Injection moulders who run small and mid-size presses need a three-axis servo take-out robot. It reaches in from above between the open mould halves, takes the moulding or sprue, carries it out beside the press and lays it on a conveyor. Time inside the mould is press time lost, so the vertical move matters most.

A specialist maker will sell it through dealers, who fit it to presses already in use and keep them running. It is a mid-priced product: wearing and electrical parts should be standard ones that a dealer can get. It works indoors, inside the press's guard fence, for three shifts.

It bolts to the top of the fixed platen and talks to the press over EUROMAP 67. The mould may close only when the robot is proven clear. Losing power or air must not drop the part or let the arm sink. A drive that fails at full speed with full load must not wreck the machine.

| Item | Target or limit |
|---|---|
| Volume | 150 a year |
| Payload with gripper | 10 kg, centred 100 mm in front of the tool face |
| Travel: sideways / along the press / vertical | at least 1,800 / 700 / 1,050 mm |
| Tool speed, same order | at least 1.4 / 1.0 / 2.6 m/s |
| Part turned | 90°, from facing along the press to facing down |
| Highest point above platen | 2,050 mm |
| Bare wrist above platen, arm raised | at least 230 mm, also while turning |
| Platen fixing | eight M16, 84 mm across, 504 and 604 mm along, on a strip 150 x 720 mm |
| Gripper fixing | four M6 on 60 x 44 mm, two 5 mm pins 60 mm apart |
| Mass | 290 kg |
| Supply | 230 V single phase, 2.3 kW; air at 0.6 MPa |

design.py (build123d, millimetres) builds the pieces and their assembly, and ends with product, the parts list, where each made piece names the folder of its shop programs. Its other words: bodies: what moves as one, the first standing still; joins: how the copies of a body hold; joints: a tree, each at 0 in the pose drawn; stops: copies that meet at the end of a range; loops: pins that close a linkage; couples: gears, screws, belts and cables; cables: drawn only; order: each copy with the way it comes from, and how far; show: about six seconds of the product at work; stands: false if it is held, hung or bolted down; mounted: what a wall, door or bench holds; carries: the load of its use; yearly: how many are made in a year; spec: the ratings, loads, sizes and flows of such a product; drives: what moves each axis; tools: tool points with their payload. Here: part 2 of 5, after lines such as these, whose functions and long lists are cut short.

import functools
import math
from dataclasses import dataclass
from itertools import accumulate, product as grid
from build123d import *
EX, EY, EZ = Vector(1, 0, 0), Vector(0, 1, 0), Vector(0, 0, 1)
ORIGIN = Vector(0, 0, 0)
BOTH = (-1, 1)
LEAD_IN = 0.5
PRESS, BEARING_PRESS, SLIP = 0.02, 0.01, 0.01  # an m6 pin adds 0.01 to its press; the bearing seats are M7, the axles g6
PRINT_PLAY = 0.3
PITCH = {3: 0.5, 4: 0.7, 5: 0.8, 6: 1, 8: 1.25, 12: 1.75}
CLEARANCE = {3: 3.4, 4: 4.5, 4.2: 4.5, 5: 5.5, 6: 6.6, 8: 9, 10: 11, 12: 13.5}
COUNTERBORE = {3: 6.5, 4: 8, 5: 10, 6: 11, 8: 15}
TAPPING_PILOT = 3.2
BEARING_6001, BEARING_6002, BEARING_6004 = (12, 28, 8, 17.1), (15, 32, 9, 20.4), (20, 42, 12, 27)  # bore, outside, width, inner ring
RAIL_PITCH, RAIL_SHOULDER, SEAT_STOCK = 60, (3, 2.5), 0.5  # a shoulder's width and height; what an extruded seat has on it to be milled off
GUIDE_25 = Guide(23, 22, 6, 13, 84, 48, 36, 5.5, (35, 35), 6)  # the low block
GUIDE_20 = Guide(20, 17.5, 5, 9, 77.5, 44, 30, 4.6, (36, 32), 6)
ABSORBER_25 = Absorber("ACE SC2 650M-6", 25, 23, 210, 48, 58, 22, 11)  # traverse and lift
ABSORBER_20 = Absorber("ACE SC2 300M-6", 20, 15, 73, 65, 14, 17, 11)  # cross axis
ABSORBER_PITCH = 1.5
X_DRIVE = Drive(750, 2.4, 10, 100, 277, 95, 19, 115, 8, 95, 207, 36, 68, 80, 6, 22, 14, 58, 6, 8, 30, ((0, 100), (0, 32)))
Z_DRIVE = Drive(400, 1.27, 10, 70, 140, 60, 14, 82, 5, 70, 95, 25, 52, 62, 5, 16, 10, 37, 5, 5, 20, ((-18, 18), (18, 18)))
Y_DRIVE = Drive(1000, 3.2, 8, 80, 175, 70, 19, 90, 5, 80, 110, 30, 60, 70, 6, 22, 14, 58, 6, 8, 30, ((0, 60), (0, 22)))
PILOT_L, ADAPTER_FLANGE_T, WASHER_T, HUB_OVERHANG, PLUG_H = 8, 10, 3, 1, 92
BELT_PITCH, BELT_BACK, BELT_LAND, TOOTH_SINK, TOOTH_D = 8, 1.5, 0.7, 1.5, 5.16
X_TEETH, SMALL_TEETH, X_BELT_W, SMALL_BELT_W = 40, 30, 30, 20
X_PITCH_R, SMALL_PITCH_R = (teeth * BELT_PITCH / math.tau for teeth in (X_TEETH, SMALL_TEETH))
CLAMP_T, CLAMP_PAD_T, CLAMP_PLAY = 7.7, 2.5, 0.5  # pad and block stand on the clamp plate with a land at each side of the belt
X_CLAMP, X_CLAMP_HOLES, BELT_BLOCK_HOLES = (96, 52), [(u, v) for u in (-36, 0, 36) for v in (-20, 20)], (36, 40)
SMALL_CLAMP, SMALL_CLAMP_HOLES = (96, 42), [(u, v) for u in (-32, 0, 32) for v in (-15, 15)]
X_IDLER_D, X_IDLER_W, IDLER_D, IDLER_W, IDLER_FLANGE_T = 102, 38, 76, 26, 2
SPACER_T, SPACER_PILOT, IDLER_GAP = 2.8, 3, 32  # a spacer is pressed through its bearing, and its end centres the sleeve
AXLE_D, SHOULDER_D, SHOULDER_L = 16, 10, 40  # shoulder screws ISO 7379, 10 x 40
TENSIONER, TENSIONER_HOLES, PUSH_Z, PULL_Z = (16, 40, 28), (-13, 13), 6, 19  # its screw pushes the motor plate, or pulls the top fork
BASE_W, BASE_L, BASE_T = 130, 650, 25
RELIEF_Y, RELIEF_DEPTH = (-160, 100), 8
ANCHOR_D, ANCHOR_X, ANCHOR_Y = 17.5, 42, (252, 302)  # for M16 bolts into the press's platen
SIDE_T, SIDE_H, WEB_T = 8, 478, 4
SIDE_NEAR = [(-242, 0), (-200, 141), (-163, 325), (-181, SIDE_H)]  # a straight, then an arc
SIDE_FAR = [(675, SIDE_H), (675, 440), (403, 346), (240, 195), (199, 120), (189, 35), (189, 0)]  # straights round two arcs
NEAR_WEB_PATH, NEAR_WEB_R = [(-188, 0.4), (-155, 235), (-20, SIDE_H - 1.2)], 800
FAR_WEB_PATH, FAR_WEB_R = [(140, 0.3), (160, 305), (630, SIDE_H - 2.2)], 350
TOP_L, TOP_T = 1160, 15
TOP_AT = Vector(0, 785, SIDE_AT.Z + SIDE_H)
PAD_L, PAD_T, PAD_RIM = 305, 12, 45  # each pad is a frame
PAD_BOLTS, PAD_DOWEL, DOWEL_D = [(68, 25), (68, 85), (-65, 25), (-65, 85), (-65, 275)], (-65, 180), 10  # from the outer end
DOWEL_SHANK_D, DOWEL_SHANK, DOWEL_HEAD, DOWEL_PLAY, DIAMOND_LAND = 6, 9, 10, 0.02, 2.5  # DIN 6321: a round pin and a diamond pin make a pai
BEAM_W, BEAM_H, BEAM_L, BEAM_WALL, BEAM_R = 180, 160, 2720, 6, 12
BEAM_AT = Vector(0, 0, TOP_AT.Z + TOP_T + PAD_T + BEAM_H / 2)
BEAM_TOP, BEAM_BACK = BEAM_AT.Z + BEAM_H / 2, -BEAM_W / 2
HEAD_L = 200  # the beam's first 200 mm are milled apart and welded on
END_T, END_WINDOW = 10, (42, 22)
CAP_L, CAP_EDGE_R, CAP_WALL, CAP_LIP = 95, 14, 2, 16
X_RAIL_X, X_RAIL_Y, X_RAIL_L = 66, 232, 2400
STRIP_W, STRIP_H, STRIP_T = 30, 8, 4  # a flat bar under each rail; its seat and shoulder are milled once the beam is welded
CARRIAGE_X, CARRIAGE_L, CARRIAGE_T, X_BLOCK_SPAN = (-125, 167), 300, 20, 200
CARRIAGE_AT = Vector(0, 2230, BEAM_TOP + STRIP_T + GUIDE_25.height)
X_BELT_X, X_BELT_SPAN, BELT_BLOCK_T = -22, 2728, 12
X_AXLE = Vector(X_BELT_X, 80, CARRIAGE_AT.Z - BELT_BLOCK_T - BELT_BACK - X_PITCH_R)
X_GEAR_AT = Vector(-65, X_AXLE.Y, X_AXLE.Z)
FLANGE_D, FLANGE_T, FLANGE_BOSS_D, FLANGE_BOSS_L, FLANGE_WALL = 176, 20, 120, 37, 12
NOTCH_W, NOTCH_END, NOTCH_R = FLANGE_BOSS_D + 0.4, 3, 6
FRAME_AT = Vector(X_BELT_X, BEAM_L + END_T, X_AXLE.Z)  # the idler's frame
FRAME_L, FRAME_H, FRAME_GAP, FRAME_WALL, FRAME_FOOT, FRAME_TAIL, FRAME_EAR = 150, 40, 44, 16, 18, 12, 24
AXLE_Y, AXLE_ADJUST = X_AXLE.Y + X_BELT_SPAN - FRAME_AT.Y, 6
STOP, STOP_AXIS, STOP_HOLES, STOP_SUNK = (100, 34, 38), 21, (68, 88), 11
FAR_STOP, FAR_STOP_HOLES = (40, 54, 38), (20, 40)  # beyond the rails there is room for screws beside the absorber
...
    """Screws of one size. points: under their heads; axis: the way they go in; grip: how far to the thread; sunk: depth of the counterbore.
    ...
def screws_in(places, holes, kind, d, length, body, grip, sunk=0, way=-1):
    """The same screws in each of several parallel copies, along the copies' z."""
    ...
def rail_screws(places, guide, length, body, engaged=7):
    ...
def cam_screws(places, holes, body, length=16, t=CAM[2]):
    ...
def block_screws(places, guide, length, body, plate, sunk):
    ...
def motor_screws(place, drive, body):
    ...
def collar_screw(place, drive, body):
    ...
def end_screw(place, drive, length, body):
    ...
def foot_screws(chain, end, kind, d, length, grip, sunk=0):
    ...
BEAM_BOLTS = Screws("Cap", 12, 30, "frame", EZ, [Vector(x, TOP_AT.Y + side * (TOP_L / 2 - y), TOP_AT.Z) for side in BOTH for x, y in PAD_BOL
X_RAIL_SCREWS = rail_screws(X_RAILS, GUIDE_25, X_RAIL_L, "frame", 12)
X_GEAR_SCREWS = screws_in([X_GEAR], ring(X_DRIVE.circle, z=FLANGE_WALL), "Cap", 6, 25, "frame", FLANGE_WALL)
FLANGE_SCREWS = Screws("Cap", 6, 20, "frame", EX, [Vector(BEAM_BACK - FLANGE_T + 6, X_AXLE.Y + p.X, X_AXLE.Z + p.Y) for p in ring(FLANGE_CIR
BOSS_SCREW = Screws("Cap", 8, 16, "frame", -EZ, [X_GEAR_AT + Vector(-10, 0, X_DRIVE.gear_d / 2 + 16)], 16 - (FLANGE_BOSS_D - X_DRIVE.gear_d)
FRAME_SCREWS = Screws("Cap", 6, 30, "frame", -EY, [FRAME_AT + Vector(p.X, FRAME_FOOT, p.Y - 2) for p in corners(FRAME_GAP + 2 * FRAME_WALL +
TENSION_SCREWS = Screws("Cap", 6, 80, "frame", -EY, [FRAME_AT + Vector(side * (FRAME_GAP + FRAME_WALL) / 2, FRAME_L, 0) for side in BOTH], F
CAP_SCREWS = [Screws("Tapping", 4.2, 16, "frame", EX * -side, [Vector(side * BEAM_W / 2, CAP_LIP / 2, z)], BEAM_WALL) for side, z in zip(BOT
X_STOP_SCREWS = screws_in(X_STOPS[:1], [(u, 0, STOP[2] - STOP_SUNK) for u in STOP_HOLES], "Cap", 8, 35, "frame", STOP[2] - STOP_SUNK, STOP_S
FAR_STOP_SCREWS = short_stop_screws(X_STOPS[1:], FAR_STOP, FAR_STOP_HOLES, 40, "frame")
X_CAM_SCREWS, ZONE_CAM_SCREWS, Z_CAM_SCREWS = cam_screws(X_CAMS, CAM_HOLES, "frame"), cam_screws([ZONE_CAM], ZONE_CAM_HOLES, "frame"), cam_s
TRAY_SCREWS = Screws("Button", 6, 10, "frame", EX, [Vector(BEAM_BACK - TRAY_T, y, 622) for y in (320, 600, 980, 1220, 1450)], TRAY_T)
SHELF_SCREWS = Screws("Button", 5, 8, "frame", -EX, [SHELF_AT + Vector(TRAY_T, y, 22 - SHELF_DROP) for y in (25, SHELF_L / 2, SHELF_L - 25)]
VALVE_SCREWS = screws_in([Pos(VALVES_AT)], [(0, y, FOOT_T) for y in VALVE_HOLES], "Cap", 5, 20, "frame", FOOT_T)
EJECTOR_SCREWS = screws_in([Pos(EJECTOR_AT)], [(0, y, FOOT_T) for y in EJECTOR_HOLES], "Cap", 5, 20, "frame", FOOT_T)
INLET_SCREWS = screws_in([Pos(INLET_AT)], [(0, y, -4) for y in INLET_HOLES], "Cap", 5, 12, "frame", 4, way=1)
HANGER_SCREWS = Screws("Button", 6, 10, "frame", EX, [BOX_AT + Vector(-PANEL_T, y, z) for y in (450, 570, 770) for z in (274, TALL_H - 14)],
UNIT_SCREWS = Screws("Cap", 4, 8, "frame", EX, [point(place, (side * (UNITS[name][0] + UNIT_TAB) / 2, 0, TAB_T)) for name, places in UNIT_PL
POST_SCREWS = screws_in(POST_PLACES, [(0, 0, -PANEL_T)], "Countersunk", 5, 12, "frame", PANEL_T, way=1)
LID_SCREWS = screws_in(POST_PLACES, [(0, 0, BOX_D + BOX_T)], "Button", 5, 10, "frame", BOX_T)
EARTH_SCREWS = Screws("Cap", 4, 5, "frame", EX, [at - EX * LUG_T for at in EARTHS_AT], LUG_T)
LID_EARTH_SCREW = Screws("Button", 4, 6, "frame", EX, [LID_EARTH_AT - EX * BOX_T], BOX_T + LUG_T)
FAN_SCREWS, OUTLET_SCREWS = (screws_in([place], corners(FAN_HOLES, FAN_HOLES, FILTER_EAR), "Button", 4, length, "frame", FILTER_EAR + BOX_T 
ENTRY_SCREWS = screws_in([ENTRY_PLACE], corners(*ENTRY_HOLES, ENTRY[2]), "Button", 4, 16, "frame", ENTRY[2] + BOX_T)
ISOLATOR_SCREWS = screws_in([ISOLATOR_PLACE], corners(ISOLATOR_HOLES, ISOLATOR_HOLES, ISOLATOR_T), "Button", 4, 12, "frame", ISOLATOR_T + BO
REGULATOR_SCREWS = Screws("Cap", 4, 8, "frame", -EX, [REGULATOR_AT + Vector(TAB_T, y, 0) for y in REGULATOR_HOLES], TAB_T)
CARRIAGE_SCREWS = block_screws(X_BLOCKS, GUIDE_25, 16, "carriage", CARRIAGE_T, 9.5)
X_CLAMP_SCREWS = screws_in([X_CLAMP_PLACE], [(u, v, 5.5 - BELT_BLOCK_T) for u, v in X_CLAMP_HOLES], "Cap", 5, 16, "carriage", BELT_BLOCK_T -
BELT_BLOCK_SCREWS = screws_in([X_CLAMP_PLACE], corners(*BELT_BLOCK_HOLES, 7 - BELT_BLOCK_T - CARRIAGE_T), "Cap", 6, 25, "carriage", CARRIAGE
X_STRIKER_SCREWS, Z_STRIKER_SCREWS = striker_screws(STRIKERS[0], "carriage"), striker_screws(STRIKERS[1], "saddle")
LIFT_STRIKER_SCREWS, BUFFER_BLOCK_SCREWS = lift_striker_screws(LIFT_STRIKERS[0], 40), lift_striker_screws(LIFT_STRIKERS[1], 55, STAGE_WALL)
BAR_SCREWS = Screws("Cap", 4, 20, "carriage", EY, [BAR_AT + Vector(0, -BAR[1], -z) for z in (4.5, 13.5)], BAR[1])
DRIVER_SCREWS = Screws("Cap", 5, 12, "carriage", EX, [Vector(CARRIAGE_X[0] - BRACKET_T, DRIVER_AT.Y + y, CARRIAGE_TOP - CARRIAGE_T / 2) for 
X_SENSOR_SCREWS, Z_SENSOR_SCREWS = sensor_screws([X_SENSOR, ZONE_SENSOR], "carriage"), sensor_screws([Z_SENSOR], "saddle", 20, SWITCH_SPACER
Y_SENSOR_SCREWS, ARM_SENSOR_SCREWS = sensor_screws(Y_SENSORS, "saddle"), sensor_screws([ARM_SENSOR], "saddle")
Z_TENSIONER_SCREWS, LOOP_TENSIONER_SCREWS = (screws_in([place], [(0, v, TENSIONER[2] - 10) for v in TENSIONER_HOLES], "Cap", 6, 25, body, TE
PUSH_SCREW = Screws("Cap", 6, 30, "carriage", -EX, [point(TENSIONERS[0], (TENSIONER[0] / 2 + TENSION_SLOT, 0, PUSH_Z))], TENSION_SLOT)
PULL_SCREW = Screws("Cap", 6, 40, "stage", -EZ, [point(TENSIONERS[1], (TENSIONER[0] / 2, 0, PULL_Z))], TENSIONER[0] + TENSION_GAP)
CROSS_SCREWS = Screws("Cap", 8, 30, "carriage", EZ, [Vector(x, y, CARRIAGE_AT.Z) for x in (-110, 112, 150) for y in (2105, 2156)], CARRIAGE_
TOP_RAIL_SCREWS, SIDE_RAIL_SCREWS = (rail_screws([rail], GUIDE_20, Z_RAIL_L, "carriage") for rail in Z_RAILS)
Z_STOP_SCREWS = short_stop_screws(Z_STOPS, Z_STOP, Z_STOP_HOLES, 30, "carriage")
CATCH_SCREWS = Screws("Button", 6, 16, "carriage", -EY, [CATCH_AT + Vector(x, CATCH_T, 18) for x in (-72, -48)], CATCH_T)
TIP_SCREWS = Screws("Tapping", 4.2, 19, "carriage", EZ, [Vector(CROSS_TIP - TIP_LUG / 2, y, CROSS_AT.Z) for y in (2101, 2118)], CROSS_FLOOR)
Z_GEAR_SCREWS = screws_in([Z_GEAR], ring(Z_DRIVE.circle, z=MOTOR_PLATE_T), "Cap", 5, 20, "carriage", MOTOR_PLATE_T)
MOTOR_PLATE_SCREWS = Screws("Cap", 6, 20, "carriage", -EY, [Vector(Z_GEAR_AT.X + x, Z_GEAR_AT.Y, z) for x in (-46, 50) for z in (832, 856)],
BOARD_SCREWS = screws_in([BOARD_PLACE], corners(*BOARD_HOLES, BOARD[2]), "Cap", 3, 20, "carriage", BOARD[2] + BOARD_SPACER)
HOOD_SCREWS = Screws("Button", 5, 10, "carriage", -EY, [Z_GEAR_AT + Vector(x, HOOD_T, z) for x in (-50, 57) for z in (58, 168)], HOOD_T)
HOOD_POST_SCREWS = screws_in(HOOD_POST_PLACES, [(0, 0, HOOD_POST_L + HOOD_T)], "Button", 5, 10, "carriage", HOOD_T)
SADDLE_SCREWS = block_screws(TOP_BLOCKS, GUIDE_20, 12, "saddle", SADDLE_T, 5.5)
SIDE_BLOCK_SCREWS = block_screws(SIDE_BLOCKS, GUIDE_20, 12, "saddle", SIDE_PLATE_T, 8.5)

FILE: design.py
SADDLE_EDGE_SCREWS = Screws("Cap", 5, 25, "saddle", -EY, [SADDLE_AT + Vector(x, SIDE_PLATE_T, SADDLE_T / 2) for x in (0, 70, 140, 195, 256)], SIDE_PLATE_T - KEY_DEPTH)
Z_CLAMP_SCREWS = screws_in([Z_CLAMP_PLACE], [(u, v, -CLAMP_PAD_T - SADDLE_T + 5.5) for u, v in SMALL_CLAMP_HOLES], "Cap", 5, 18, "saddle", SADDLE_T - 5.5 + CLAMP_PAD_T + BELT_BACK + BELT_LAND, 5.5, way=1)
GUIDE_PLATE_SCREWS = Screws("Cap", 8, 25, "saddle", EY, [Vector(GUIDE_PLATE_AT.X + GUIDE_PLATE_T / 2, SADDLE_AT.Y + 5, z) for z in (765, 795, 950, 1010, 1038)], SIDE_PLATE_T - KEY_DEPTH - 5, 5)
MOUNT_SCREWS = Screws("Cap", 6, 20, "saddle", EY, [Vector(BALANCE_AT.X + x, SADDLE_AT.Y + 7, BALANCE_AT.Z - MOUNT_T / 2) for x in (-7, 7)], SIDE_PLATE_T - 7, 7)
BALANCE_SCREWS = screws_in([Pos(BALANCE_AT)], corners(BALANCE_HOLES, BALANCE_HOLES, -MOUNT_T), "Cap", 6, 30, "saddle", MOUNT_T, way=1)
RELIEF_SCREWS = Screws("Cap", 5, 16, "saddle", -EY, [Vector(RELIEF_AT.X + x, GUIDE_PLATE_AT.Y + 4, RELIEF_AT.Z - RELIEF_W / 2 - 10) for x in RELIEF_HOLES], 4)
GREASE_SCREWS = Screws("Cap", 5, 25, "saddle", EY, [GREASE_AT + Vector(0, -16, z) for z in GREASE_HOLES], 16)
HOLDER_SCREWS = Screws("Cap", 8, 35, "saddle", EX, [Vector(GUIDE_PLATE_AT.X, HOLDER_AT.Y + y, HOLDER_AT.Z + z) for y, z in HOLDER_HOLES], GUIDE_PLATE_T)
SWITCH_ARM_SCREWS = Screws("Cap", 6, 30, "saddle", EX, [Vector(GUIDE_PLATE_AT.X, ARM_SWITCH_AT.Y + y, ARM_SWITCH_AT.Z) for y in SWITCH_ARM_HOLES], GUIDE_PLATE_T)
STAGE_BLOCK_SCREWS = block_screws(STAGE_BLOCKS, GUIDE_20, 16, "saddle", GUIDE_PLATE_T, 9.5)
Y_GEAR_SCREWS = screws_in([Y_GEAR], ring(Y_DRIVE.circle, z=GUIDE_PLATE_T - 7), "Cap", 6, 25, "saddle", GUIDE_PLATE_T - 7, 7)
Y_MOTOR_SCREWS, Y_END_SCREW = motor_screws(Y_MOTOR, Y_DRIVE, "saddle"), end_screw(Y_GEAR, Y_DRIVE, 20, "pinion")
ANCHOR_SCREWS = screws_in([ANCHOR_PLACE], [(u, v, -CLAMP_PAD_T) for u, v in SMALL_CLAMP_HOLES], "Cap", 5, 25, "saddle", CLAMP_PAD_T + CLAMP_TOP, way=1)
UPRIGHT_SCREWS = Screws("Cap", 6, 16, "saddle", EX, [UPRIGHT_AT + Vector(UPRIGHT_REACH - BRACKET_T, -30, z) for z in (40, 75)], BRACKET_T)

STAGE_RAIL_SCREWS, ARM_RAIL_SCREWS = (rail_screws([rail], GUIDE_20, STAGE_RAIL_L, "stage") for rail in (STAGE_RAIL, ARM_RAIL))
RACK_SCREWS = Screws("Cap", 5, 22, "stage", EX, [RACK_AT + Vector(RACK_SUNK - RACK_W, RACK_HOLE_Y, z) for z in RACK_HOLES], RACK_W - RACK_SUNK, RACK_SUNK)
FORK_SCREWS = Screws("Cap", 6, 45, "stage", EX, [point(fork, (STAGE_AT.X - FORK_DEPTH - LOOP_AT.X, y, -FORK_THROAT - FORK_BRIDGE / 2 - offset))  # the bottom fork bears on the ends of its slots
                                                 for fork, offset in zip(FORKS, (FORK_SLOT / 2, 0)) for y in FORK_HOLES], FORK_DEPTH)
FOOT_SCREWS = Screws("Cap", 6, 45, "stage", EY, [FOOT_AT + Vector(x, 8 - FOOT_NOSE, -FOOT_H / 2) for x in FOOT_HOLES], STAGE_AT.Y - FOOT_AT.Y + FOOT_NOSE - 8, 8)
ARM_BLOCK_SCREWS = block_screws(ARM_BLOCKS, GUIDE_20, 10, "arm", ARM_FRONT, 0)
ARM_CATCH_SCREWS = Screws("Cap", 6, 14, "arm", -EY, [ARM_CATCH_AT + Vector(p.Y, ARM_FRONT, p.X) for p in corners(*GUIDE_20.holes)], ARM_FRONT)
ARM_CAM_SCREWS = cam_screws([ARM_CAM], ARM_CAM_HOLES, "arm", 8, ARM_CAM_T)
ARM_CLAMP_SCREWS = screws_in([ARM_CLAMP_PLACE], [(u, v, CLAMP_TOP) for u, v in SMALL_CLAMP_HOLES], "Countersunk", 5, 18, "arm", CLAMP_TOP + CLAMP_PAD_T)
WRIST_SCREWS = Screws("Button", 5, 16, "arm", EX, [ARM_AT + Vector(-ARM_W / 2, p.X, PLUG_L / 2 + p.Y) for p in corners(28, 20)], ARM_LEFT)
WRIST_STOP_SCREWS = [screws_in([place], [(0, 0, BLOCK_FACE - WRIST_R - 4)], "Hexagon", 6, 35, "arm", BLOCK_FACE - WRIST_R - 4) for place in WRIST_STOPS]
TOOL_SCREWS = Screws("Cap", 5, 12, "flip", -EX, [TOOL_AT + Vector(TOOL_T - 5.5, p.X, p.Y) for p in corners(*TOOL_SCREW_HOLES)], TOOL_T - 5.5, 5.5)
SET_SCREW = Screws("Set", 6, 12, "flip", EZ, [PIVOT_AT - EZ * (BEARING_6002[0] / 2 - SHAFT_FLAT + 12)], 0)
COLLAR_SCREWS = {axis: collar_screw(place, drive, f"{axis} rotor") for axis, place, drive in zip("XZY", (X_MOTOR, Z_MOTOR, Y_MOTOR), (X_DRIVE, Z_DRIVE, Y_DRIVE))}
X_FOOT_SCREWS = foot_screws(X_CHAIN, 0, "Button", 5, 10, TRAY_T), foot_screws(X_CHAIN, -1, "Button", 5, 12, BRACKET_T)
Z_FOOT_SCREWS = foot_screws(Z_CHAIN, 0, "Button", 5, 10, HOOD_T), foot_screws(Z_CHAIN, -1, "Cap", 5, 16, SADDLE_T - 5.5, 5.5)
Y_FOOT_SCREWS = foot_screws(Y_CHAIN, 0, "Button", 4, 12, BRACKET_T), foot_screws(Y_CHAIN, -1, "Countersunk", 4, 10, ARM_SKIN)


# ======== Features that many pieces share; they work on the piece being built
CUT = Mode.SUBTRACT
UPRIGHT = (Align.CENTER, Align.CENTER, Align.MIN)


def span(size, middle=0):
    return middle - size / 2, middle + size / 2


def block(x, y, z, mode=Mode.ADD):
    with Locations((min(x), min(y), min(z))):
        Box(*(abs(b - a) for a, b in (x, y, z)), align=Align.MIN, mode=mode)


def boss(points, axis, d, length, mode=Mode.ADD):
    with Locations(*(facing(p, axis) for p in points)):
        Cylinder(d / 2, length, align=UPRIGHT, mode=mode)


def drill(points, axis, d, depth):
    boss(points, axis, d, depth, CUT)


def countersink(points, axis, d, inner):
    with Locations(*(facing(p, axis) for p in points)):
        Cone(d / 2, inner / 2, (d - inner) / 2, align=UPRIGHT, mode=CUT)


def seat(at, axis, d, depth):
    """A bore with a lead-in."""
    drill([at], axis, d, depth)
    countersink([at], axis, d + 2 * LEAD_IN, d)


def tap(points, axis, d, depth, pitch=None):
    """A blind thread, with its tap drill two pitches deeper."""
    pitch = pitch or PITCH[d]
    drill(points, axis, d, depth)
    drill(points, axis, round(d - pitch + 0.01, 1), depth + 2 * pitch)


def local(points, at):
    back = (at if isinstance(at, Location) else Pos(at)).inverse()
    return [point(back, p) for p in points]


def turned_to(axis, at):
    return heading(at.inverse(), axis) if isinstance(at, Location) else axis


def clearance_for(screws, at):
    points, axis = local(screws.points, at), turned_to(screws.axis, at)
    drill(points, axis, CLEARANCE[screws.d], screws.grip)
    if screws.sunk:
        drill(points, -axis, COUNTERBORE[screws.d], screws.sunk)
    if screws.kind == "Countersunk":
        countersink(points, axis, 2.25 * screws.d, CLEARANCE[screws.d])


def threads_for(screws, at, wall=None):
    """Tapped through a wall, or blind and two pitches past the screws' tips."""
    points, axis = local(screws.entries, at), turned_to(screws.axis, at)
    if wall:
        drill(points, axis, screws.d, wall)
    else:
        tap(points, axis, screws.d, math.ceil(screws.length - screws.grip + 2 * PITCH[screws.d]))


def access_for(screws, at, d, reach):
    """Holes for the screws' heads and the key, in a wall behind them."""
    drill(local(screws.points, at), -screws.axis, d, reach)


def pilots_for(screws, at):
    drill(local(screws.entries, at), screws.axis, TAPPING_PILOT, screws.length - screws.grip + 2)


def outline(points, radii=0):
    """A polygon with rounded corners: one radius, or one for each corner."""
    radii = radii if isinstance(radii, (list, tuple)) else [radii] * len(points)
    with BuildSketch() as sketch:
        Polygon(*points, align=None)
        for corner, radius in zip(points, radii):
            if radius:
                fillet(sketch.vertices().sort_by_distance((*corner, 0))[0], radius)
    return sketch.sketch


def rectangle(u, v, radius=0):
    return outline([(u[0], v[0]), (u[1], v[0]), (u[1], v[1]), (u[0], v[1])], radius)

def folded(path, t, radii):
    """The section of a sheet along a path, with these inner bend radii."""
    path = [Vector(p) for p in path]
    radii = radii if isinstance(radii, tuple) else (radii,) * (len(path) - 2)
    lefts = [EZ.cross(b - a).normalized() for a, b in zip(path, path[1:])]
    mitres = [lefts[0], *((a + b) / (1 + a.dot(b)) for a, b in zip(lefts, lefts[1:])), lefts[-1]]
    to_left = [a.cross(b).Z > 0 for a, b in zip(lefts, lefts[1:])]
    left, right = ([tuple(p + m * side * t / 2)[:2] for p, m in zip(path, mitres)] for side in (1, -1))
    left_r, right_r = ([0, *(r if inner == side else r + t for r, inner in zip(radii, to_left)), 0] for side in (True, False))
    return outline(left + right[::-1], left_r + right_r[::-1])


def along_x(sketch, x, mode=Mode.ADD):
    """Extrudes a sketch of (y, z) between two values of x."""
    extrude(Plane.YZ.offset(min(x)) * sketch, abs(x[1] - x[0]), dir=EX, mode=mode)


def along_y(sketch, y, mode=Mode.ADD):
    """Extrudes a sketch of (x, z) between two values of y."""
    extrude(Plane.XZ.offset(-min(y)) * sketch, abs(y[1] - y[0]), dir=EY, mode=mode)


def along_z(sketch, z, mode=Mode.ADD):
    """Extrudes a sketch of (x, y) between two values of z."""
    extrude(Plane.XY.offset(min(z)) * sketch, abs(z[1] - z[0]), dir=EZ, mode=mode)


def profile(*points):
    """A turned half section of (diameter, z); a third number chamfers that corner."""
    out = []
    for k, (d, z, *chamfered) in enumerate(points):
        here = Vector(d / 2, z)
        for other in (points[k - 1], points[(k + 1) % len(points)]) if chamfered else ():
            p = here + (Vector(other[0] / 2, other[1]) - here).normalized() * chamfered[0]
            out.append((2 * p.X, p.Y))
        if not chamfered:
            out.append((d, z))
    return out


def turn(section, mode=Mode.ADD):
    revolve(Plane.XZ * outline([(d / 2, z) for d, z in section]), Axis.Z, mode=mode)


def hexagon(flats, z, mode=Mode.ADD):
    along_z(outline([tuple(p)[:2] for p in ring(flats / math.cos(math.pi / 6), range(0, 360, 60))]), z, mode)


def keyway_reach(drive):
    return drive.shaft / 2 + drive.key / 2 - 0.2


def keyway(drive, length):
    block((0, keyway_reach(drive)), span(drive.key), (0, length), CUT)


# ======== Pedestal and beam
def make_base_plate():
    with BuildPart() as part:
        along_z(rectangle(span(BASE_W), span(BASE_L)), (0, BASE_T))
        block(span(BASE_W), RELIEF_Y, (0, RELIEF_DEPTH), CUT)
        drill([(a * ANCHOR_X, b * y, 0) for a, b, y in grid(BOTH, BOTH, ANCHOR_Y)], EZ, ANCHOR_D, BASE_T)
    return part.part


def make_pedestal_side():
    with BuildPart() as part:
        with BuildSketch(Plane.YZ):
            with BuildLine():
                Polyline(*SIDE_FAR[-2:], *SIDE_NEAR[:2])
                ThreePointArc(*SIDE_NEAR[1:])
                Polyline(SIDE_NEAR[-1], *SIDE_FAR[:2])
                ThreePointArc(*SIDE_FAR[1:4])
                ThreePointArc(*SIDE_FAR[3:6])
            make_face()
        extrude(amount=SIDE_T / 2, both=True)
    return part.part


def make_near_web():
    with BuildPart() as part:
        along_x(folded(NEAR_WEB_PATH, WEB_T, NEAR_WEB_R), span(BASE_W - 2 * SIDE_T))
    return part.part


def make_far_web():
    with BuildPart() as part:
        along_x(folded(FAR_WEB_PATH, WEB_T, FAR_WEB_R), span(BASE_W - 2 * SIDE_T))
    return part.part


def make_top_plate():
    with BuildPart() as part:
        along_z(rectangle(span(BEAM_W), span(TOP_L)), (0, TOP_T))
        clearance_for(BEAM_BOLTS, TOP_AT)
        drill(local(PAD_DOWELS, TOP_AT), EZ, DOWEL_SHANK_D - PRESS, TOP_T)
        threads_for(INLET_SCREWS, TOP_AT, TOP_T)
    return part.part


def make_beam_pad():
    with BuildPart() as part:
        along_z(rectangle(span(BEAM_W), (0, PAD_L)), (0, PAD_T))
        along_z(rectangle(span(BEAM_W - 2 * PAD_RIM), (PAD_RIM, PAD_L - PAD_RIM), PAD_T), (0, PAD_T), CUT)
        drill(PAD_BOLTS, EZ, BEAM_BOLTS.d, PAD_T)
        drill([PAD_DOWEL], EZ, DOWEL_D, PAD_T)
    return part.part


def beam_section():
    with BuildSketch() as sketch:
        RectangleRounded(BEAM_W, BEAM_H, BEAM_R)
        RectangleRounded(BEAM_W - 2 * BEAM_WALL, BEAM_H - 2 * BEAM_WALL, BEAM_R - BEAM_WALL, mode=CUT)
    return sketch.sketch


def make_beam():
    with BuildPart() as part:
        along_y(beam_section(), (HEAD_L, BEAM_L))
        threads_for(X_RAIL_SCREWS, BEAM_AT, STRIP_T + BEAM_WALL)
        for screws in (X_STOP_SCREWS, FAR_STOP_SCREWS, X_CAM_SCREWS, ZONE_CAM_SCREWS, TRAY_SCREWS, HANGER_SCREWS):
            threads_for(screws, BEAM_AT, BEAM_WALL)
        drill(local([p + EZ * PAD_T for p in BEAM_BOLTS.entries], BEAM_AT), EZ, CLEARANCE[BEAM_BOLTS.d], BEAM_WALL)
    return part.part


STRIP_Y = span(STRIP_W, X_RAIL_X + BEAM_BACK + BEAM_R + STRIP_W / 2)  # from the rail's middle; its outer edge lies where the beam's corner begins


def make_rail_strip():
    with BuildPart() as part:
        block(span(X_RAIL_L), STRIP_Y, (0, STRIP_H))
        block(span(X_RAIL_L), (STRIP_Y[0], GUIDE_25.rail_w / 2), (STRIP_T, STRIP_H), CUT)
        drill([(u - X_RAIL_L / 2, 0, 0) for u in rail_holes(X_RAIL_L)], EZ, GUIDE_25.screw, STRIP_T)
    return part.part


def make_beam_head():
    axle = X_AXLE - BEAM_AT
    with BuildPart() as part:
        along_y(beam_section(), (0, HEAD_L))
        along_z(rectangle((BEAM_BACK - 2 * NOTCH_R, NOTCH_END), span(NOTCH_W, axle.Y), NOTCH_R), (axle.Z, BEAM_H / 2), CUT)
        drill([(BEAM_BACK, axle.Y, axle.Z)], EX, NOTCH_W, BEAM_WALL)
        threads_for(FLANGE_SCREWS, BEAM_AT, BEAM_WALL)
        for screws in CAP_SCREWS:
            clearance_for(screws, BEAM_AT)
    return part.part


def make_end_plate():
    at = BEAM_AT + EY * BEAM_L
    with BuildPart() as part:
        along_y(rectangle(span(BEAM_W), span(BEAM_H), BEAM_R), (0, END_T))
        along_y(rectangle(span(END_WINDOW[0], X_BELT_X), span(END_WINDOW[1], X_AXLE.Z - X_PITCH_R - at.Z), END_T / 2), (0, END_T), CUT)
        threads_for(FRAME_SCREWS, at, END_T)
    return part.part


def nose(inset):
    """The beam cap's outer body, or with an inset the room inside it."""
    r, straight = BEAM_H / 2 - inset, CAP_L - BEAM_H / 2
    with BuildPart() as part:
        with BuildSketch(Plane.YZ):
            with BuildLine():
                Polyline((-straight, -r), (-inset, -r), (-inset, r), (-straight, r))
                ThreePointArc((-straight, r), (-straight - r, 0), (-straight, -r))
            make_face()
        extrude(amount=BEAM_W / 2 - inset, both=True)
        fillet([edge for face in part.faces().filter_by(Axis.X) for edge in face.edges() if edge.center().Y < -inset - 1], CAP_EDGE_R - inset)
    return part.part


def make_beam_cap():
    w, h = (size - 2 * (BEAM_WALL + PRINT_PLAY) for size in (BEAM_W, BEAM_H))
    with BuildPart() as part:
        add(nose(0))
        add(nose(CAP_WALL), mode=CUT)
        along_y(rectangle(span(w), span(h), BEAM_R - BEAM_WALL), (0, CAP_LIP))
        along_y(rectangle(span(w - 2 * CAP_WALL), span(h - 2 * CAP_WALL), CAP_WALL), (-CAP_WALL, CAP_LIP), CUT)
        for screws in CAP_SCREWS:
            boss(local([screws.entries[0] + screws.axis * PRINT_PLAY], BEAM_AT), screws.axis, 12, 14)
            pilots_for(screws, BEAM_AT)
    return part.part


# ======== Traverse drive
FLANGE_FACE = BEAM_BACK - X_GEAR_AT.X
FLANGE_PROFILE = profile((X_DRIVE.gear_d + 1, 0), (X_DRIVE.gear_d + 1, FLANGE_FACE - FLANGE_T, 1), (FLANGE_D, FLANGE_FACE - FLANGE_T, 1), (FLANGE_D, FLANGE_FACE, 1), (FLANGE_BOSS_D, FLANGE_FACE),
                         (FLANGE_BOSS_D, FLANGE_FACE + FLANGE_BOSS_L, 1), (X_DRIVE.pilot, FLANGE_WALL, LEAD_IN), (X_DRIVE.pilot, 0, LEAD_IN))


def make_drive_flange():
    with BuildPart() as part:
        turn(FLANGE_PROFILE)
        clearance_for(X_GEAR_SCREWS, X_GEAR)
        clearance_for(FLANGE_SCREWS, X_GEAR)
        drill(local(BOSS_SCREW.points, X_GEAR), -EX, BOSS_SCREW.d, FLANGE_BOSS_D / 2)
    return part.part


def idler_profile(pitch_r, flange_d, width, bearing):
    """A plain flanged roller under the belt's teeth, with a bearing seat in each face."""
    tread, half, bore, lip = 2 * (pitch_r - TOOTH_SINK) - TOOTH_D, width / 2, bearing[1] - BEARING_PRESS, bearing[1] - 4
    return profile((bore, -half, LEAD_IN), (flange_d, -half, LEAD_IN), (flange_d, IDLER_FLANGE_T - half), (tread, IDLER_FLANGE_T - half), (tread, half - IDLER_FLANGE_T), (flange_d, half - IDLER_FLANGE_T),
                   (flange_d, half, LEAD_IN), (bore, half, LEAD_IN), (bore, half - bearing[2]), (lip, half - bearing[2]), (lip, bearing[2] - half), (bore, bearing[2] - half))


def spacer_profile(bearing, axle):
    """A flanged bush: its flange lies on the bearing's inner ring, its shank goes through it."""
    bore, shank, flange, end = axle + 0.1, bearing[0] + BEARING_PRESS, int(bearing[3]) - 1, bearing[2] + SPACER_PILOT
    return profile((bore, -SPACER_T, LEAD_IN), (flange, -SPACER_T, 1), (flange, 0), (shank, 0), (shank, end, 0.3), (bore, end))


def sleeve_profile(bearing, length):
    return profile((bearing[0] + 0.2, 0), (int(bearing[3]) - 1, 0), (int(bearing[3]) - 1, length), (bearing[0] + 0.2, length))


X_IDLER_PROFILE, IDLER_PROFILE = idler_profile(X_PITCH_R, X_IDLER_D, X_IDLER_W, BEARING_6004), idler_profile(SMALL_PITCH_R, IDLER_D, IDLER_W, BEARING_6001)
AXLE_SPACER_PROFILE, IDLER_SPACER_PROFILE = spacer_profile(BEARING_6004, AXLE_D), spacer_profile(BEARING_6001, SHOULDER_D)
AXLE_SLEEVE_L, IDLER_SLEEVE_L = X_IDLER_W - 2 * BEARING_6004[2], IDLER_W - 2 * BEARING_6001[2]
AXLE_SLEEVE_PROFILE, IDLER_SLEEVE_PROFILE = sleeve_profile(BEARING_6004, AXLE_SLEEVE_L), sleeve_profile(BEARING_6001, IDLER_SLEEVE_L)
AXLE_HALF = FRAME_GAP / 2 + FRAME_WALL
AXLE_PROFILE = profile((0, -AXLE_HALF), (AXLE_D - SLIP, -AXLE_HALF, 1), (AXLE_D - SLIP, AXLE_HALF, 1), (0, AXLE_HALF))


def plain_turned(section):
    with BuildPart() as part:
        turn(section)
    return part.part


def make_x_idler():
    return plain_turned(X_IDLER_PROFILE)


def make_idler():
    return plain_turned(IDLER_PROFILE)


def make_axle_spacer():
    return plain_turned(AXLE_SPACER_PROFILE)


def make_idler_spacer():
    return plain_turned(IDLER_SPACER_PROFILE)


def make_axle_sleeve():
    return plain_turned(AXLE_SLEEVE_PROFILE)


def make_idler_sleeve():
    return plain_turned(IDLER_SLEEVE_PROFILE)


def make_idler_axle():
    with BuildPart() as part:
        turn(AXLE_PROFILE)
        threads_for(TENSION_SCREWS, X_IDLER, AXLE_D)
    return part.part


def make_idler_frame():
    ear = AXLE_HALF + FRAME_EAR
    half = [(ear, 0), (ear, FRAME_FOOT), (AXLE_HALF, FRAME_FOOT), (AXLE_HALF, FRAME_L)]
    with BuildPart() as part:
        along_z(outline(half + [(-x, y) for x, y in half[::-1]], [0, 2, 7.5, 2, 2, 7.5, 2, 0]), span(FRAME_H))
        along_z(rectangle(span(FRAME_GAP), (FRAME_FOOT, FRAME_L - FRAME_TAIL), 7.5), span(FRAME_H), CUT)
        with BuildSketch(Plane.YZ):
            with Locations((AXLE_Y, 0)):
                SlotCenterToCenter(2 * AXLE_ADJUST, AXLE_D + 0.2)
        extrude(amount=AXLE_HALF, both=True, mode=CUT)
        clearance_for(FRAME_SCREWS, FRAME_AT)
        clearance_for(TENSION_SCREWS, FRAME_AT)
    return part.part


ABSORBER_THREAD = ABSORBER_25.sunk + 2 * ABSORBER_PITCH


def make_stop_block():
    with BuildPart() as part:
        along_z(rectangle((0, STOP[0]), span(STOP[1])), (0, STOP[2]))
        drill([(u, 0, 0) for u in STOP_HOLES], EZ, CLEARANCE[X_STOP_SCREWS.d], STOP[2])
        drill([(u, 0, STOP[2]) for u in STOP_HOLES], -EZ, COUNTERBORE[X_STOP_SCREWS.d], X_STOP_SCREWS.sunk)
        tap([(0, 0, STOP_AXIS)], EX, ABSORBER_25.d, ABSORBER_THREAD, ABSORBER_PITCH)
    return part.part


def short_stop(size, axis, holes, absorber, screws):
    """The absorber is screwed through it, between two pairs of screws."""
    points = [p + EX * size[0] / 2 for p in corners(*holes, size[2])]
    with BuildPart() as part:
        along_z(rectangle((0, size[0]), span(size[1])), (0, size[2]))
        drill(points, -EZ, CLEARANCE[screws.d], size[2])
        drill(points, -EZ, COUNTERBORE[screws.d], screws.sunk)
        drill([(0, 0, axis)], EX, absorber.d, size[0])
    return part.part


def make_far_stop_block():
    return short_stop(FAR_STOP, STOP_AXIS, FAR_STOP_HOLES, ABSORBER_25, FAR_STOP_SCREWS)


def make_z_stop_block():
    return short_stop(Z_STOP, Z_STOP_AXIS, Z_STOP_HOLES, ABSORBER_20, Z_STOP_SCREWS)


def make_striker():
    with BuildPart() as part:
        along_z(rectangle(span(STRIKER[0]), span(STRIKER[1])), (0, STRIKER[2]))
        clearance_for(X_STRIKER_SCREWS, STRIKERS[0])
    return part.part


def make_lift_striker():
    with BuildPart() as part:
        along_z(rectangle(span(LIFT_STRIKER[0]), span(LIFT_STRIKER[1])), (0, LIFT_STRIKER[2]))
        clearance_for(LIFT_STRIKER_SCREWS, LIFT_STRIKERS[0])
    return part.part


def cam_strip(length, holes, t=CAM[2]):
    with BuildPart() as part:
        along_z(rectangle(span(length), span(CAM[1]), 2), (0, t))
        drill([(u, 0, 0) for u in holes], EZ, CLEARANCE[X_CAM_SCREWS.d], t)
        countersink([(u, 0, t) for u in holes], -EZ, 2.25 * X_CAM_SCREWS.d, CLEARANCE[X_CAM_SCREWS.d])
    return part.part


def make_switch_cam():
    return cam_strip(CAM[0], CAM_HOLES)


def make_zone_cam():
    return cam_strip(ZONE_CAM_L, ZONE_CAM_HOLES)


def make_arm_cam():
    return cam_strip(ARM_CAM_L, ARM_CAM_HOLES, ARM_CAM_T)


def make_tension_block():
    length, width, height = TENSIONER
    with BuildPart() as part:
        along_z(rectangle(span(length), span(width)), (0, height))
        clearance_for(Z_TENSIONER_SCREWS, TENSIONERS[0])
        threads_for(PUSH_SCREW, TENSIONERS[0], length)
        drill([(length / 2, 0, PULL_Z)], -EX, CLEARANCE[PULL_SCREW.d], length)
    return part.part


# ======== Chain tray and control box
def make_chain_tray():
    with BuildPart() as part:
        along_y(folded(TRAY_PATH, TRAY_T, TRAY_T), (0, TRAY_L))
        for screws in (TRAY_SCREWS, SHELF_SCREWS, X_FOOT_SCREWS[0]):
            clearance_for(screws, TRAY_AT)
    return part.part


def make_valve_shelf():
    with BuildPart() as part:
        along_y(folded(SHELF_PATH, BRACKET_T, BRACKET_R), (0, SHELF_L))
        for screws in (SHELF_SCREWS, VALVE_SCREWS, EJECTOR_SCREWS):
            threads_for(screws, SHELF_AT, BRACKET_T)
    return part.part


def make_box_panel():
    with BuildPart() as part:
        along_x(outline([(0, 0), (BOX_L, 0), (BOX_L, TALL_H), (HANGER_Y, TALL_H), (HANGER_Y, BOX_H), (0, BOX_H)], [2 * BOX_T, BOX_R, 0, 5, 5, 0]), (-PANEL_T, 0))
        clearance_for(HANGER_SCREWS, BOX_AT)
        clearance_for(POST_SCREWS, BOX_AT)
        for screws in (UNIT_SCREWS, REGULATOR_SCREWS, EARTH_SCREWS):
            threads_for(screws, BOX_AT, PANEL_T)
        drill([(0, y, z) for y, z in GLANDS], -EX, GLAND_D, PANEL_T)
    return part.part


def make_box_wall():
    with BuildPart() as part:
        along_x(folded(BOX_WALL_PATH, BOX_T, BOX_WALL_R), (-PANEL_T - BOX_D, -PANEL_T))
        drill([FAN_AT - BOX_AT], -EY, AIRWAY_D, BOX_T)
        drill(local(FAN_SCREWS.points, BOX_AT), EY, CLEARANCE[FAN_SCREWS.d], FILTER_EAR + BOX_T)
    return part.part


def make_box_roof():
    entry = ENTRY_AT - BOX_AT
    with BuildPart() as part:
        along_x(folded(ROOF_PATH, BOX_T, BOX_T), (-PANEL_T - BOX_D, -PANEL_T))
        along_y(rectangle(span(ENTRY_WINDOW[0], entry.X), span(ENTRY_WINDOW[1], entry.Z), 3), (STEP_Y, STEP_Y + BOX_T), CUT)
        clearance_for(ENTRY_SCREWS, BOX_AT)
    return part.part


def make_box_lid():
    with BuildPart() as part:
        along_x(outline([(0, 0), (BOX_L, 0), (BOX_L, TALL_H), (STEP_Y, TALL_H), (STEP_Y, BOX_H), (0, BOX_H)], [2 * BOX_T, BOX_R, 1, 2 * BOX_T, BOX_T, 1]), (-BOX_T, 0))
        drill(local([OUTLET_AT], LID_AT), EX, AIRWAY_D, BOX_T)
        drill(local([BUTTON_AT], LID_AT), EX, BUTTON_D + 0.4, BOX_T)
        drill(local([ISOLATOR_AT], LID_AT), EX, ISOLATOR_D + 1, BOX_T)
        for screws in (LID_SCREWS, LID_EARTH_SCREW, OUTLET_SCREWS, ISOLATOR_SCREWS):
            clearance_for(screws, LID_AT)
    return part.part


POST_THREAD = 11


def make_lid_post():
    with BuildPart() as part:
        boss([ORIGIN], EZ, POST_D, BOX_D)
        tap([ORIGIN], EZ, LID_SCREWS.d, POST_THREAD)
        tap([EZ * BOX_D], -EZ, LID_SCREWS.d, POST_THREAD)
    return part.part


# ======== X carriage and cross arm
def make_carriage_plate():
    with BuildPart() as part:
        along_z(rectangle(CARRIAGE_X, span(CARRIAGE_L), 3), (0, CARRIAGE_T))
        for screws in (CARRIAGE_SCREWS, BELT_BLOCK_SCREWS, CROSS_SCREWS):
            clearance_for(screws, CARRIAGE_AT)
        threads_for(X_STRIKER_SCREWS, CARRIAGE_AT, CARRIAGE_T)
        threads_for(BAR_SCREWS, CARRIAGE_AT)
        threads_for(DRIVER_SCREWS, CARRIAGE_AT)
        drill(local(CROSS_DOWELS, CARRIAGE_AT), -EZ, DOWEL_SHANK_D - PRESS, CARRIAGE_T)
    return part.part


LAND_H = BELT_BACK + BELT_LAND


def belt_seat(size, t, belt_w):
    """A plate on the belt's back, with a land at each side of it."""
    along_z(rectangle(span(size[0]), span(size[1]), 2), (-t, LAND_H))
    block(span(size[0]), span(belt_w + 2 * CLAMP_PLAY), (0, LAND_H), CUT)


def make_belt_block():
    with BuildPart() as part:
        belt_seat(X_CLAMP, BELT_BLOCK_T, X_BELT_W)
        clearance_for(X_CLAMP_SCREWS, X_CLAMP_PLACE)
        threads_for(BELT_BLOCK_SCREWS, X_CLAMP_PLACE, BELT_BLOCK_T + LAND_H)
    return part.part


def make_clamp_pad():
    with BuildPart() as part:
        belt_seat(SMALL_CLAMP, CLAMP_PAD_T, SMALL_BELT_W)
        drill([(u, v, LAND_H) for u, v in SMALL_CLAMP_HOLES], -EZ, CLEARANCE[Z_CLAMP_SCREWS.d], CLAMP_PAD_T + LAND_H)
    return part.part


def make_sensor_bar():
    with BuildPart() as part:
        along_z(rectangle(span(BAR[0]), (-BAR[1], 0)), (-BAR[2], 0))
        clearance_for(BAR_SCREWS, BAR_AT)
        threads_for(X_SENSOR_SCREWS, BAR_AT)
    return part.part


def make_chain_driver():
    with BuildPart() as part:
        along_y(folded(DRIVER_PATH, BRACKET_T, BRACKET_R), (0, DRIVER_L))
        clearance_for(DRIVER_SCREWS, DRIVER_AT)
        clearance_for(X_FOOT_SCREWS[1], DRIVER_AT)
    return part.part


CROWN_R = (CROSS_H ** 2 / 4 + CROSS_CROWN ** 2) / (2 * CROSS_CROWN)
CROWN_CENTRE = (CROWN_R - CROSS_W, CROSS_H / 2)
TROUGH_Y = (-CROSS_WALL - IDLER_GAP, -CROSS_WALL)
WEB_FRONT = TROUGH_Y[0] - CROSS_WEB

TOP_SEAT, SIDE_SEAT = span(GUIDE_20.rail_w, TOP_RAIL_Y - CROSS_AT.Y), span(GUIDE_20.rail_w, SIDE_RAIL_Z - CROSS_AT.Z)
ROOT_L = Z_RAIL_X - CROSS_AT.X


def rail_seat(along, shoulder_side, face, out, stock):
    """Rectangles, as (along the face, out of it): the shoulder at one side of a seat, and what is extruded on both to be milled off."""
    edge = along[shoulder_side > 0]
    shoulder = sorted((edge - shoulder_side * stock, edge + shoulder_side * RAIL_SHOULDER[0])), sorted((face - out, face + out * RAIL_SHOULDER[1]))
    return [shoulder, *[(along, sorted((face - out, face + out * stock)))] * bool(stock)]


def crowned(radius, back, z):
    """What lies behind the cross arm's crown, as far back as `back`, between two heights."""
    with BuildSketch() as sketch:
        with Locations(CROWN_CENTRE):
            Circle(radius)
        add(rectangle((-CROSS_W - 1, back), z), mode=Mode.INTERSECT)
    return sketch.sketch


def cross_section(stock=0):
    """Two closed cells, an open trough for the belt, and a shoulder for each rail."""
    with BuildSketch() as sketch:
        add(crowned(CROWN_R, 0, (0, CROSS_H)))
        add(crowned(CROWN_R - CROWN_WALL, WEB_FRONT, (CROSS_FLOOR, CROSS_H - CROSS_WALL)), mode=CUT)
        add(rectangle(TROUGH_Y, (CROSS_FLOOR, TROUGH_Z - TROUGH_T), 2), mode=CUT)
        add(rectangle(TROUGH_Y, (TROUGH_Z, CROSS_H + 4), 2), mode=CUT)
        for y, z in rail_seat(TOP_SEAT, 1, CROSS_H, 1, stock):
            add(rectangle(y, z))
        for z, y in rail_seat(SIDE_SEAT, -1, 0, 1, stock):
            add(rectangle(y, z))
    return sketch.sketch


def make_cross_arm():
    idler = Z_IDLER_AT - CROSS_AT
    with BuildPart() as part:
        along_x(cross_section(), (0, CROSS_L))
        block((0, ROOT_L), (0, RAIL_SHOULDER[1]), (0, CROSS_H), CUT)  # room for the motor plate
        along_y(rectangle(span(CROSS_NOTCH[0], Z_AXLE.X - CROSS_AT.X), (CROSS_NOTCH[1], CROSS_H + 2 * PLATE_R), PLATE_R), (-CROSS_WALL, 0), CUT)
        for screws in (TOP_RAIL_SCREWS, SIDE_RAIL_SCREWS, Z_STOP_SCREWS, CATCH_SCREWS, MOTOR_PLATE_SCREWS, Z_TENSIONER_SCREWS, Z_CAM_SCREWS):
            threads_for(screws, CROSS_AT, CROSS_WALL)
        threads_for(CROSS_SCREWS, CROSS_AT, CROSS_FLOOR)
        clearance_for(TIP_SCREWS, CROSS_AT)
        drill(local(CROSS_DOWELS, CROSS_AT), EZ, DOWEL_D, CROSS_FLOOR)
        drill([(idler.X, 0, idler.Z)], -EY, SHOULDER_D, CROSS_WALL)
        drill([(idler.X, TROUGH_Y[0], idler.Z)], -EY, 8, CROSS_WEB)
    return part.part


TIP_AT = CROSS_AT + EX * CROSS_L


def dome(inset):
    """The tip cap's outer body, or with an inset the room inside it: the crown turned about the arm's width."""
    r = math.hypot(CROSS_H / 2, TIP_SETBACK) - inset
    with BuildPart() as part:
        with BuildSketch(Plane.XY.offset(CROSS_H / 2)):
            with Locations((-TIP_SETBACK, CROWN_CENTRE[0])):
                Circle(math.hypot(CROWN_R, TIP_SETBACK) - inset)
            add(rectangle((-TIP_SETBACK, r - TIP_SETBACK), (-2 * CROSS_W, -inset)), mode=Mode.INTERSECT)
        revolve(axis=Axis((-TIP_SETBACK, 0, CROSS_H / 2), EY))
        split(bisect_by=Plane.YZ.offset(inset))
    return part.part


def make_tip_cap():
    y, z = (-88, WEB_FRONT - PRINT_PLAY), (CROSS_FLOOR + PRINT_PLAY, CROSS_H - CROSS_WALL - PRINT_PLAY)
    with BuildPart() as part:
        add(dome(0))
        add(dome(CAP_WALL), mode=CUT)
        along_x(rectangle(y, z, 2), (-TIP_LUG, 0))
        along_x(rectangle((y[0] + CAP_WALL, y[1] - CAP_WALL), (z[0] + 14, z[1] - CAP_WALL), 2), (-TIP_LUG, CAP_WALL), CUT)
        pilots_for(TIP_SCREWS, TIP_AT)
    return part.part


def make_tip_catch():
    with BuildPart() as part:
        with BuildSketch(Plane.XZ):
            Circle(CATCH_R)
            add(rectangle((-2 * CATCH_R, CROSS_TIP + 2 - CATCH_AT.X), span(2 * CATCH_R)), mode=CUT)
            add(rectangle((CATCH_TONGUE[0], 0), CATCH_TONGUE[1:], 4))
        extrude(amount=-CATCH_T)
        clearance_for(CATCH_SCREWS, CATCH_AT)
    return part.part


def make_motor_plate():
    with BuildPart() as part:
        along_y(rectangle(MOTOR_PLATE_X, MOTOR_PLATE_Z, PLATE_R), (-MOTOR_PLATE_T, 0))
        seat(ORIGIN, -EY, Z_DRIVE.pilot, MOTOR_PLATE_T)
        with BuildSketch(Plane.XZ):
            with Locations(*((p.X, p.Z) for p in local(MOTOR_PLATE_SCREWS.points, Z_GEAR_AT))):
                SlotCenterToCenter(TENSION_SLOT, CLEARANCE[MOTOR_PLATE_SCREWS.d])
        extrude(amount=MOTOR_PLATE_T, mode=CUT)
        clearance_for(Z_GEAR_SCREWS, Z_GEAR_AT)
        threads_for(BOARD_SCREWS, Z_GEAR_AT, MOTOR_PLATE_T)
        threads_for(HOOD_SCREWS, Z_GEAR_AT, MOTOR_PLATE_T)
    return part.part


def hood_side():
    return outline([(-HOOD_R, 0), (HOOD_NOTCH[0], 0), HOOD_NOTCH, (HOOD_FLAT, HOOD_NOTCH[1]), (HOOD_FLAT, HOOD_R), (-HOOD_R, HOOD_R)], [0, 0, 1, 0, 0, HOOD_BAND_R + HOOD_T])


def make_hood_side():
    with BuildPart() as part:
        along_y(hood_side(), (0, HOOD_T))
    return part.part


HOOD_BACK_AT = HOOD_AT + EY * (HOOD_W - HOOD_T)


def make_hood_back():
    with BuildPart() as part:
        along_y(hood_side(), (0, HOOD_T))
        along_y(rectangle(HOOD_GEAR_NOTCH[:2], (0, HOOD_GEAR_NOTCH[2]), 12), (0, HOOD_T), CUT)
        along_y(rectangle(span(HOOD_WINDOW[2], HOOD_WINDOW[0]), span(HOOD_WINDOW[2], HOOD_WINDOW[1]), WINDOW_R), (0, HOOD_T), CUT)
        clearance_for(HOOD_SCREWS, HOOD_BACK_AT)
        clearance_for(HOOD_POST_SCREWS, HOOD_BACK_AT)
    return part.part


def make_hood_post():
    with BuildPart() as part:
        boss([ORIGIN], EZ, POST_D, HOOD_POST_L)
        tap([EZ * HOOD_POST_L], -EZ, HOOD_POST_SCREWS.d, POST_THREAD)
    return part.part


def make_hood_band():
    with BuildPart() as part:
        along_y(folded(HOOD_BAND_PATH, HOOD_T, HOOD_BAND_R), (HOOD_T, HOOD_W - HOOD_T))
        clearance_for(Z_FOOT_SCREWS[0], HOOD_AT)
    return part.part


def make_hood_face():
    w, (low, sill), top = HOOD_W - 2 * HOOD_T, HOOD_FACE_Z, HOOD_R - HOOD_T
    with BuildPart() as part:
        along_x(outline([(0, low), (w, low), (w, sill), (HOOD_FACE_W, sill), (HOOD_FACE_W, top), (0, top)], [0, 0, 0, 3, 0, 0]), (-HOOD_T, 0))
    return part.part


def make_io_board():
    with BuildPart() as part:
        along_z(rectangle(span(BOARD[0]), span(BOARD[1])), (0, BOARD[2]))
        drill(corners(*BOARD_HOLES), EZ, 3.2, BOARD[2])
    return part.part


# ======== Z carriage
def make_saddle():
    with BuildPart() as part:
        along_z(rectangle(SADDLE_X, (-SADDLE_W, KEY_DEPTH), 3), (0, SADDLE_T))
        for screws in (SADDLE_SCREWS, Z_CLAMP_SCREWS, Z_FOOT_SCREWS[1]):
            clearance_for(screws, SADDLE_AT)
        threads_for(SADDLE_EDGE_SCREWS, SADDLE_AT)
    return part.part


SADDLE_KEY, GUIDE_KEY = span(SADDLE_T + KEY_PLAY, -SADDLE_T / 2), span(GUIDE_PLATE_T + KEY_PLAY, GUIDE_PLATE_AT.X + GUIDE_PLATE_T / 2)


def make_side_plate():
    with BuildPart() as part:
        along_y(outline(SIDE_PLATE, PLATE_R), (0, SIDE_PLATE_T))
        block(span(CROSS_L), (0, KEY_DEPTH), SADDLE_KEY, CUT)
        block(GUIDE_KEY, (SIDE_PLATE_T - KEY_DEPTH, SIDE_PLATE_T), span(STAGE_L), CUT)
        for screws in (SIDE_BLOCK_SCREWS, SADDLE_EDGE_SCREWS, GUIDE_PLATE_SCREWS, MOUNT_SCREWS):
            clearance_for(screws, SIDE_PLATE_AT)
        for screws in (Z_STRIKER_SCREWS, RELIEF_SCREWS, GREASE_SCREWS):
            threads_for(screws, SIDE_PLATE_AT, SIDE_PLATE_T)
        threads_for(Z_SENSOR_SCREWS, SIDE_PLATE_AT)
    return part.part


def make_guide_plate():
    gear = Y_GEAR_AT - GUIDE_PLATE_AT
    with BuildPart() as part:
        along_x(outline(GUIDE_PLATE, [0, *[PLATE_R] * (len(GUIDE_PLATE) - 2), 0]), (0, GUIDE_PLATE_T))
        seat(gear, EX, Y_DRIVE.pilot, PILOT_L + 1)
        drill([gear], EX, GEAR_CLEAR_D, GUIDE_PLATE_T)
        for screws in (STAGE_BLOCK_SCREWS, Y_GEAR_SCREWS, HOLDER_SCREWS, SWITCH_ARM_SCREWS):
            clearance_for(screws, GUIDE_PLATE_AT)
        drill(local(DATUMS, GUIDE_PLATE_AT), -EX, DATUM_D - PRESS, GUIDE_PLATE_T)
        for screws in (ANCHOR_SCREWS, UPRIGHT_SCREWS):
            threads_for(screws, GUIDE_PLATE_AT, GUIDE_PLATE_T)
        threads_for(GUIDE_PLATE_SCREWS, GUIDE_PLATE_AT)
        threads_for(Y_SENSOR_SCREWS, GUIDE_PLATE_AT)
    return part.part


def make_cylinder_mount():
    with BuildPart() as part:
        along_z(rectangle(MOUNT_X, MOUNT_Y), (-MOUNT_T, 0))
        seat(ORIGIN, -EZ, BALANCE_SPIGOT + 0.1, MOUNT_T)
        clearance_for(BALANCE_SCREWS, BALANCE_AT)
        threads_for(MOUNT_SCREWS, BALANCE_AT)
    return part.part


def make_absorber_holder():
    with BuildPart() as part:
        along_z(outline(HOLDER), span(HOLDER_L))
        drill([EZ * HOLDER_L / 2], -EZ, ABSORBER_25.d, HOLDER_L)
        threads_for(HOLDER_SCREWS, HOLDER_AT)
    return part.part


def make_switch_arm():
    with BuildPart() as part:
        along_z(outline(SWITCH_ARM, [0, 6, 0, 0, 6, 6, 6, 0]), span(SENSOR[1]))
        threads_for(SWITCH_ARM_SCREWS, ARM_SWITCH_AT)
        threads_for(ARM_SENSOR_SCREWS, ARM_SWITCH_AT)
    return part.part


def make_chain_upright():
    low, high, peak = UPRIGHT_GUSSET
    with BuildPart() as part:
        along_z(folded(UPRIGHT_PATH, BRACKET_T, BRACKET_R), (0, UPRIGHT_H))
        along_y(outline([(0, 0), (UPRIGHT_LIP, 0), (UPRIGHT_LIP + low, low), (UPRIGHT_REACH, low), (UPRIGHT_REACH, high), (UPRIGHT_REACH - 15, high), (UPRIGHT_LIP, peak), (UPRIGHT_LIP, UPRIGHT_H), (0, UPRIGHT_H)]),
                (-UPRIGHT_TAB, UPRIGHT_WEB), Mode.INTERSECT)
        clearance_for(UPRIGHT_SCREWS, UPRIGHT_AT)
        clearance_for(Y_FOOT_SCREWS[0], UPRIGHT_AT)
    return part.part


PINION_PROFILE = profile((Y_DRIVE.shaft, 0, LEAD_IN), (PINION_HUB, 0, LEAD_IN), (PINION_HUB, PINION_FROM), (2 * (PINION_R + MODULE), PINION_FROM), (2 * (PINION_R + MODULE), PINION_FROM + PINION_W),
                         (PINION_HUB, PINION_FROM + PINION_W), (PINION_HUB, PINION_L, LEAD_IN), (Y_DRIVE.shaft, PINION_L, LEAD_IN))


def tooth_gap():
    """The room between two involute teeth, about the x axis."""
    base, root, tip = PINION_R * math.cos(math.radians(PRESSURE_ANGLE)), PINION_R - 1.25 * MODULE, PINION_R + 1.1 * MODULE

    def involute(r):
        angle = math.acos(min(base / r, 1))
        return math.tan(angle) - angle

    half = (math.pi * MODULE / 2 + BACKLASH) / (2 * PINION_R) - involute(PINION_R)
    flanks = [[Vector(r, 0).rotate(Axis.Z, side * math.degrees(half + involute(r))) for r in (root, PINION_R, tip)] for side in BOTH]
    with BuildSketch() as sketch:
        with BuildLine():
            for flank in flanks:
                ThreePointArc(*flank)
            for end in (0, -1):
                Line(flanks[0][end], flanks[1][end])
        make_face()
    return sketch.sketch


def make_pinion():
    with BuildPart() as part:
        turn(PINION_PROFILE)
        with BuildSketch(Plane.XY.offset(PINION_FROM)):
            with PolarLocations(0, PINION_TEETH, start_angle=180 / PINION_TEETH):
                add(tooth_gap())
        extrude(amount=PINION_W, mode=CUT)
        keyway(Y_DRIVE, PINION_L)
    return part.part


# ======== Telescope
def make_rack():
    slope, half = math.tan(math.radians(PRESSURE_ANGLE)), (RACK_PITCH / 2 + BACKLASH) / 2
    gap = outline([(y, side * (half + y * slope)) for y, side in ((-1.25 * MODULE, -1), (MODULE, -1), (MODULE, 1), (-1.25 * MODULE, 1))])
    with BuildPart() as part:
        along_z(rectangle((-RACK_W, 0), (MODULE - RACK_W, MODULE)), (0, RACK_L))
        with BuildSketch(Plane.YZ):
            with Locations(*((0, (k + 0.5) * RACK_PITCH) for k in range(RACK_GAPS))):
                add(gap)
        extrude(amount=-RACK_W, mode=CUT)
        clearance_for(RACK_SCREWS, RACK_AT)
    return part.part


STAGE_SEAT, ARM_SEAT = span(GUIDE_20.rail_w, STAGE_RAIL_Y - STAGE_AT.Y), span(GUIDE_20.rail_w, ARM_RAIL_X - STAGE_AT.X)
RACK_SEAT = (RACK_AT.Y - STAGE_AT.Y + MODULE - RACK_W, STAGE_FIN - 2)
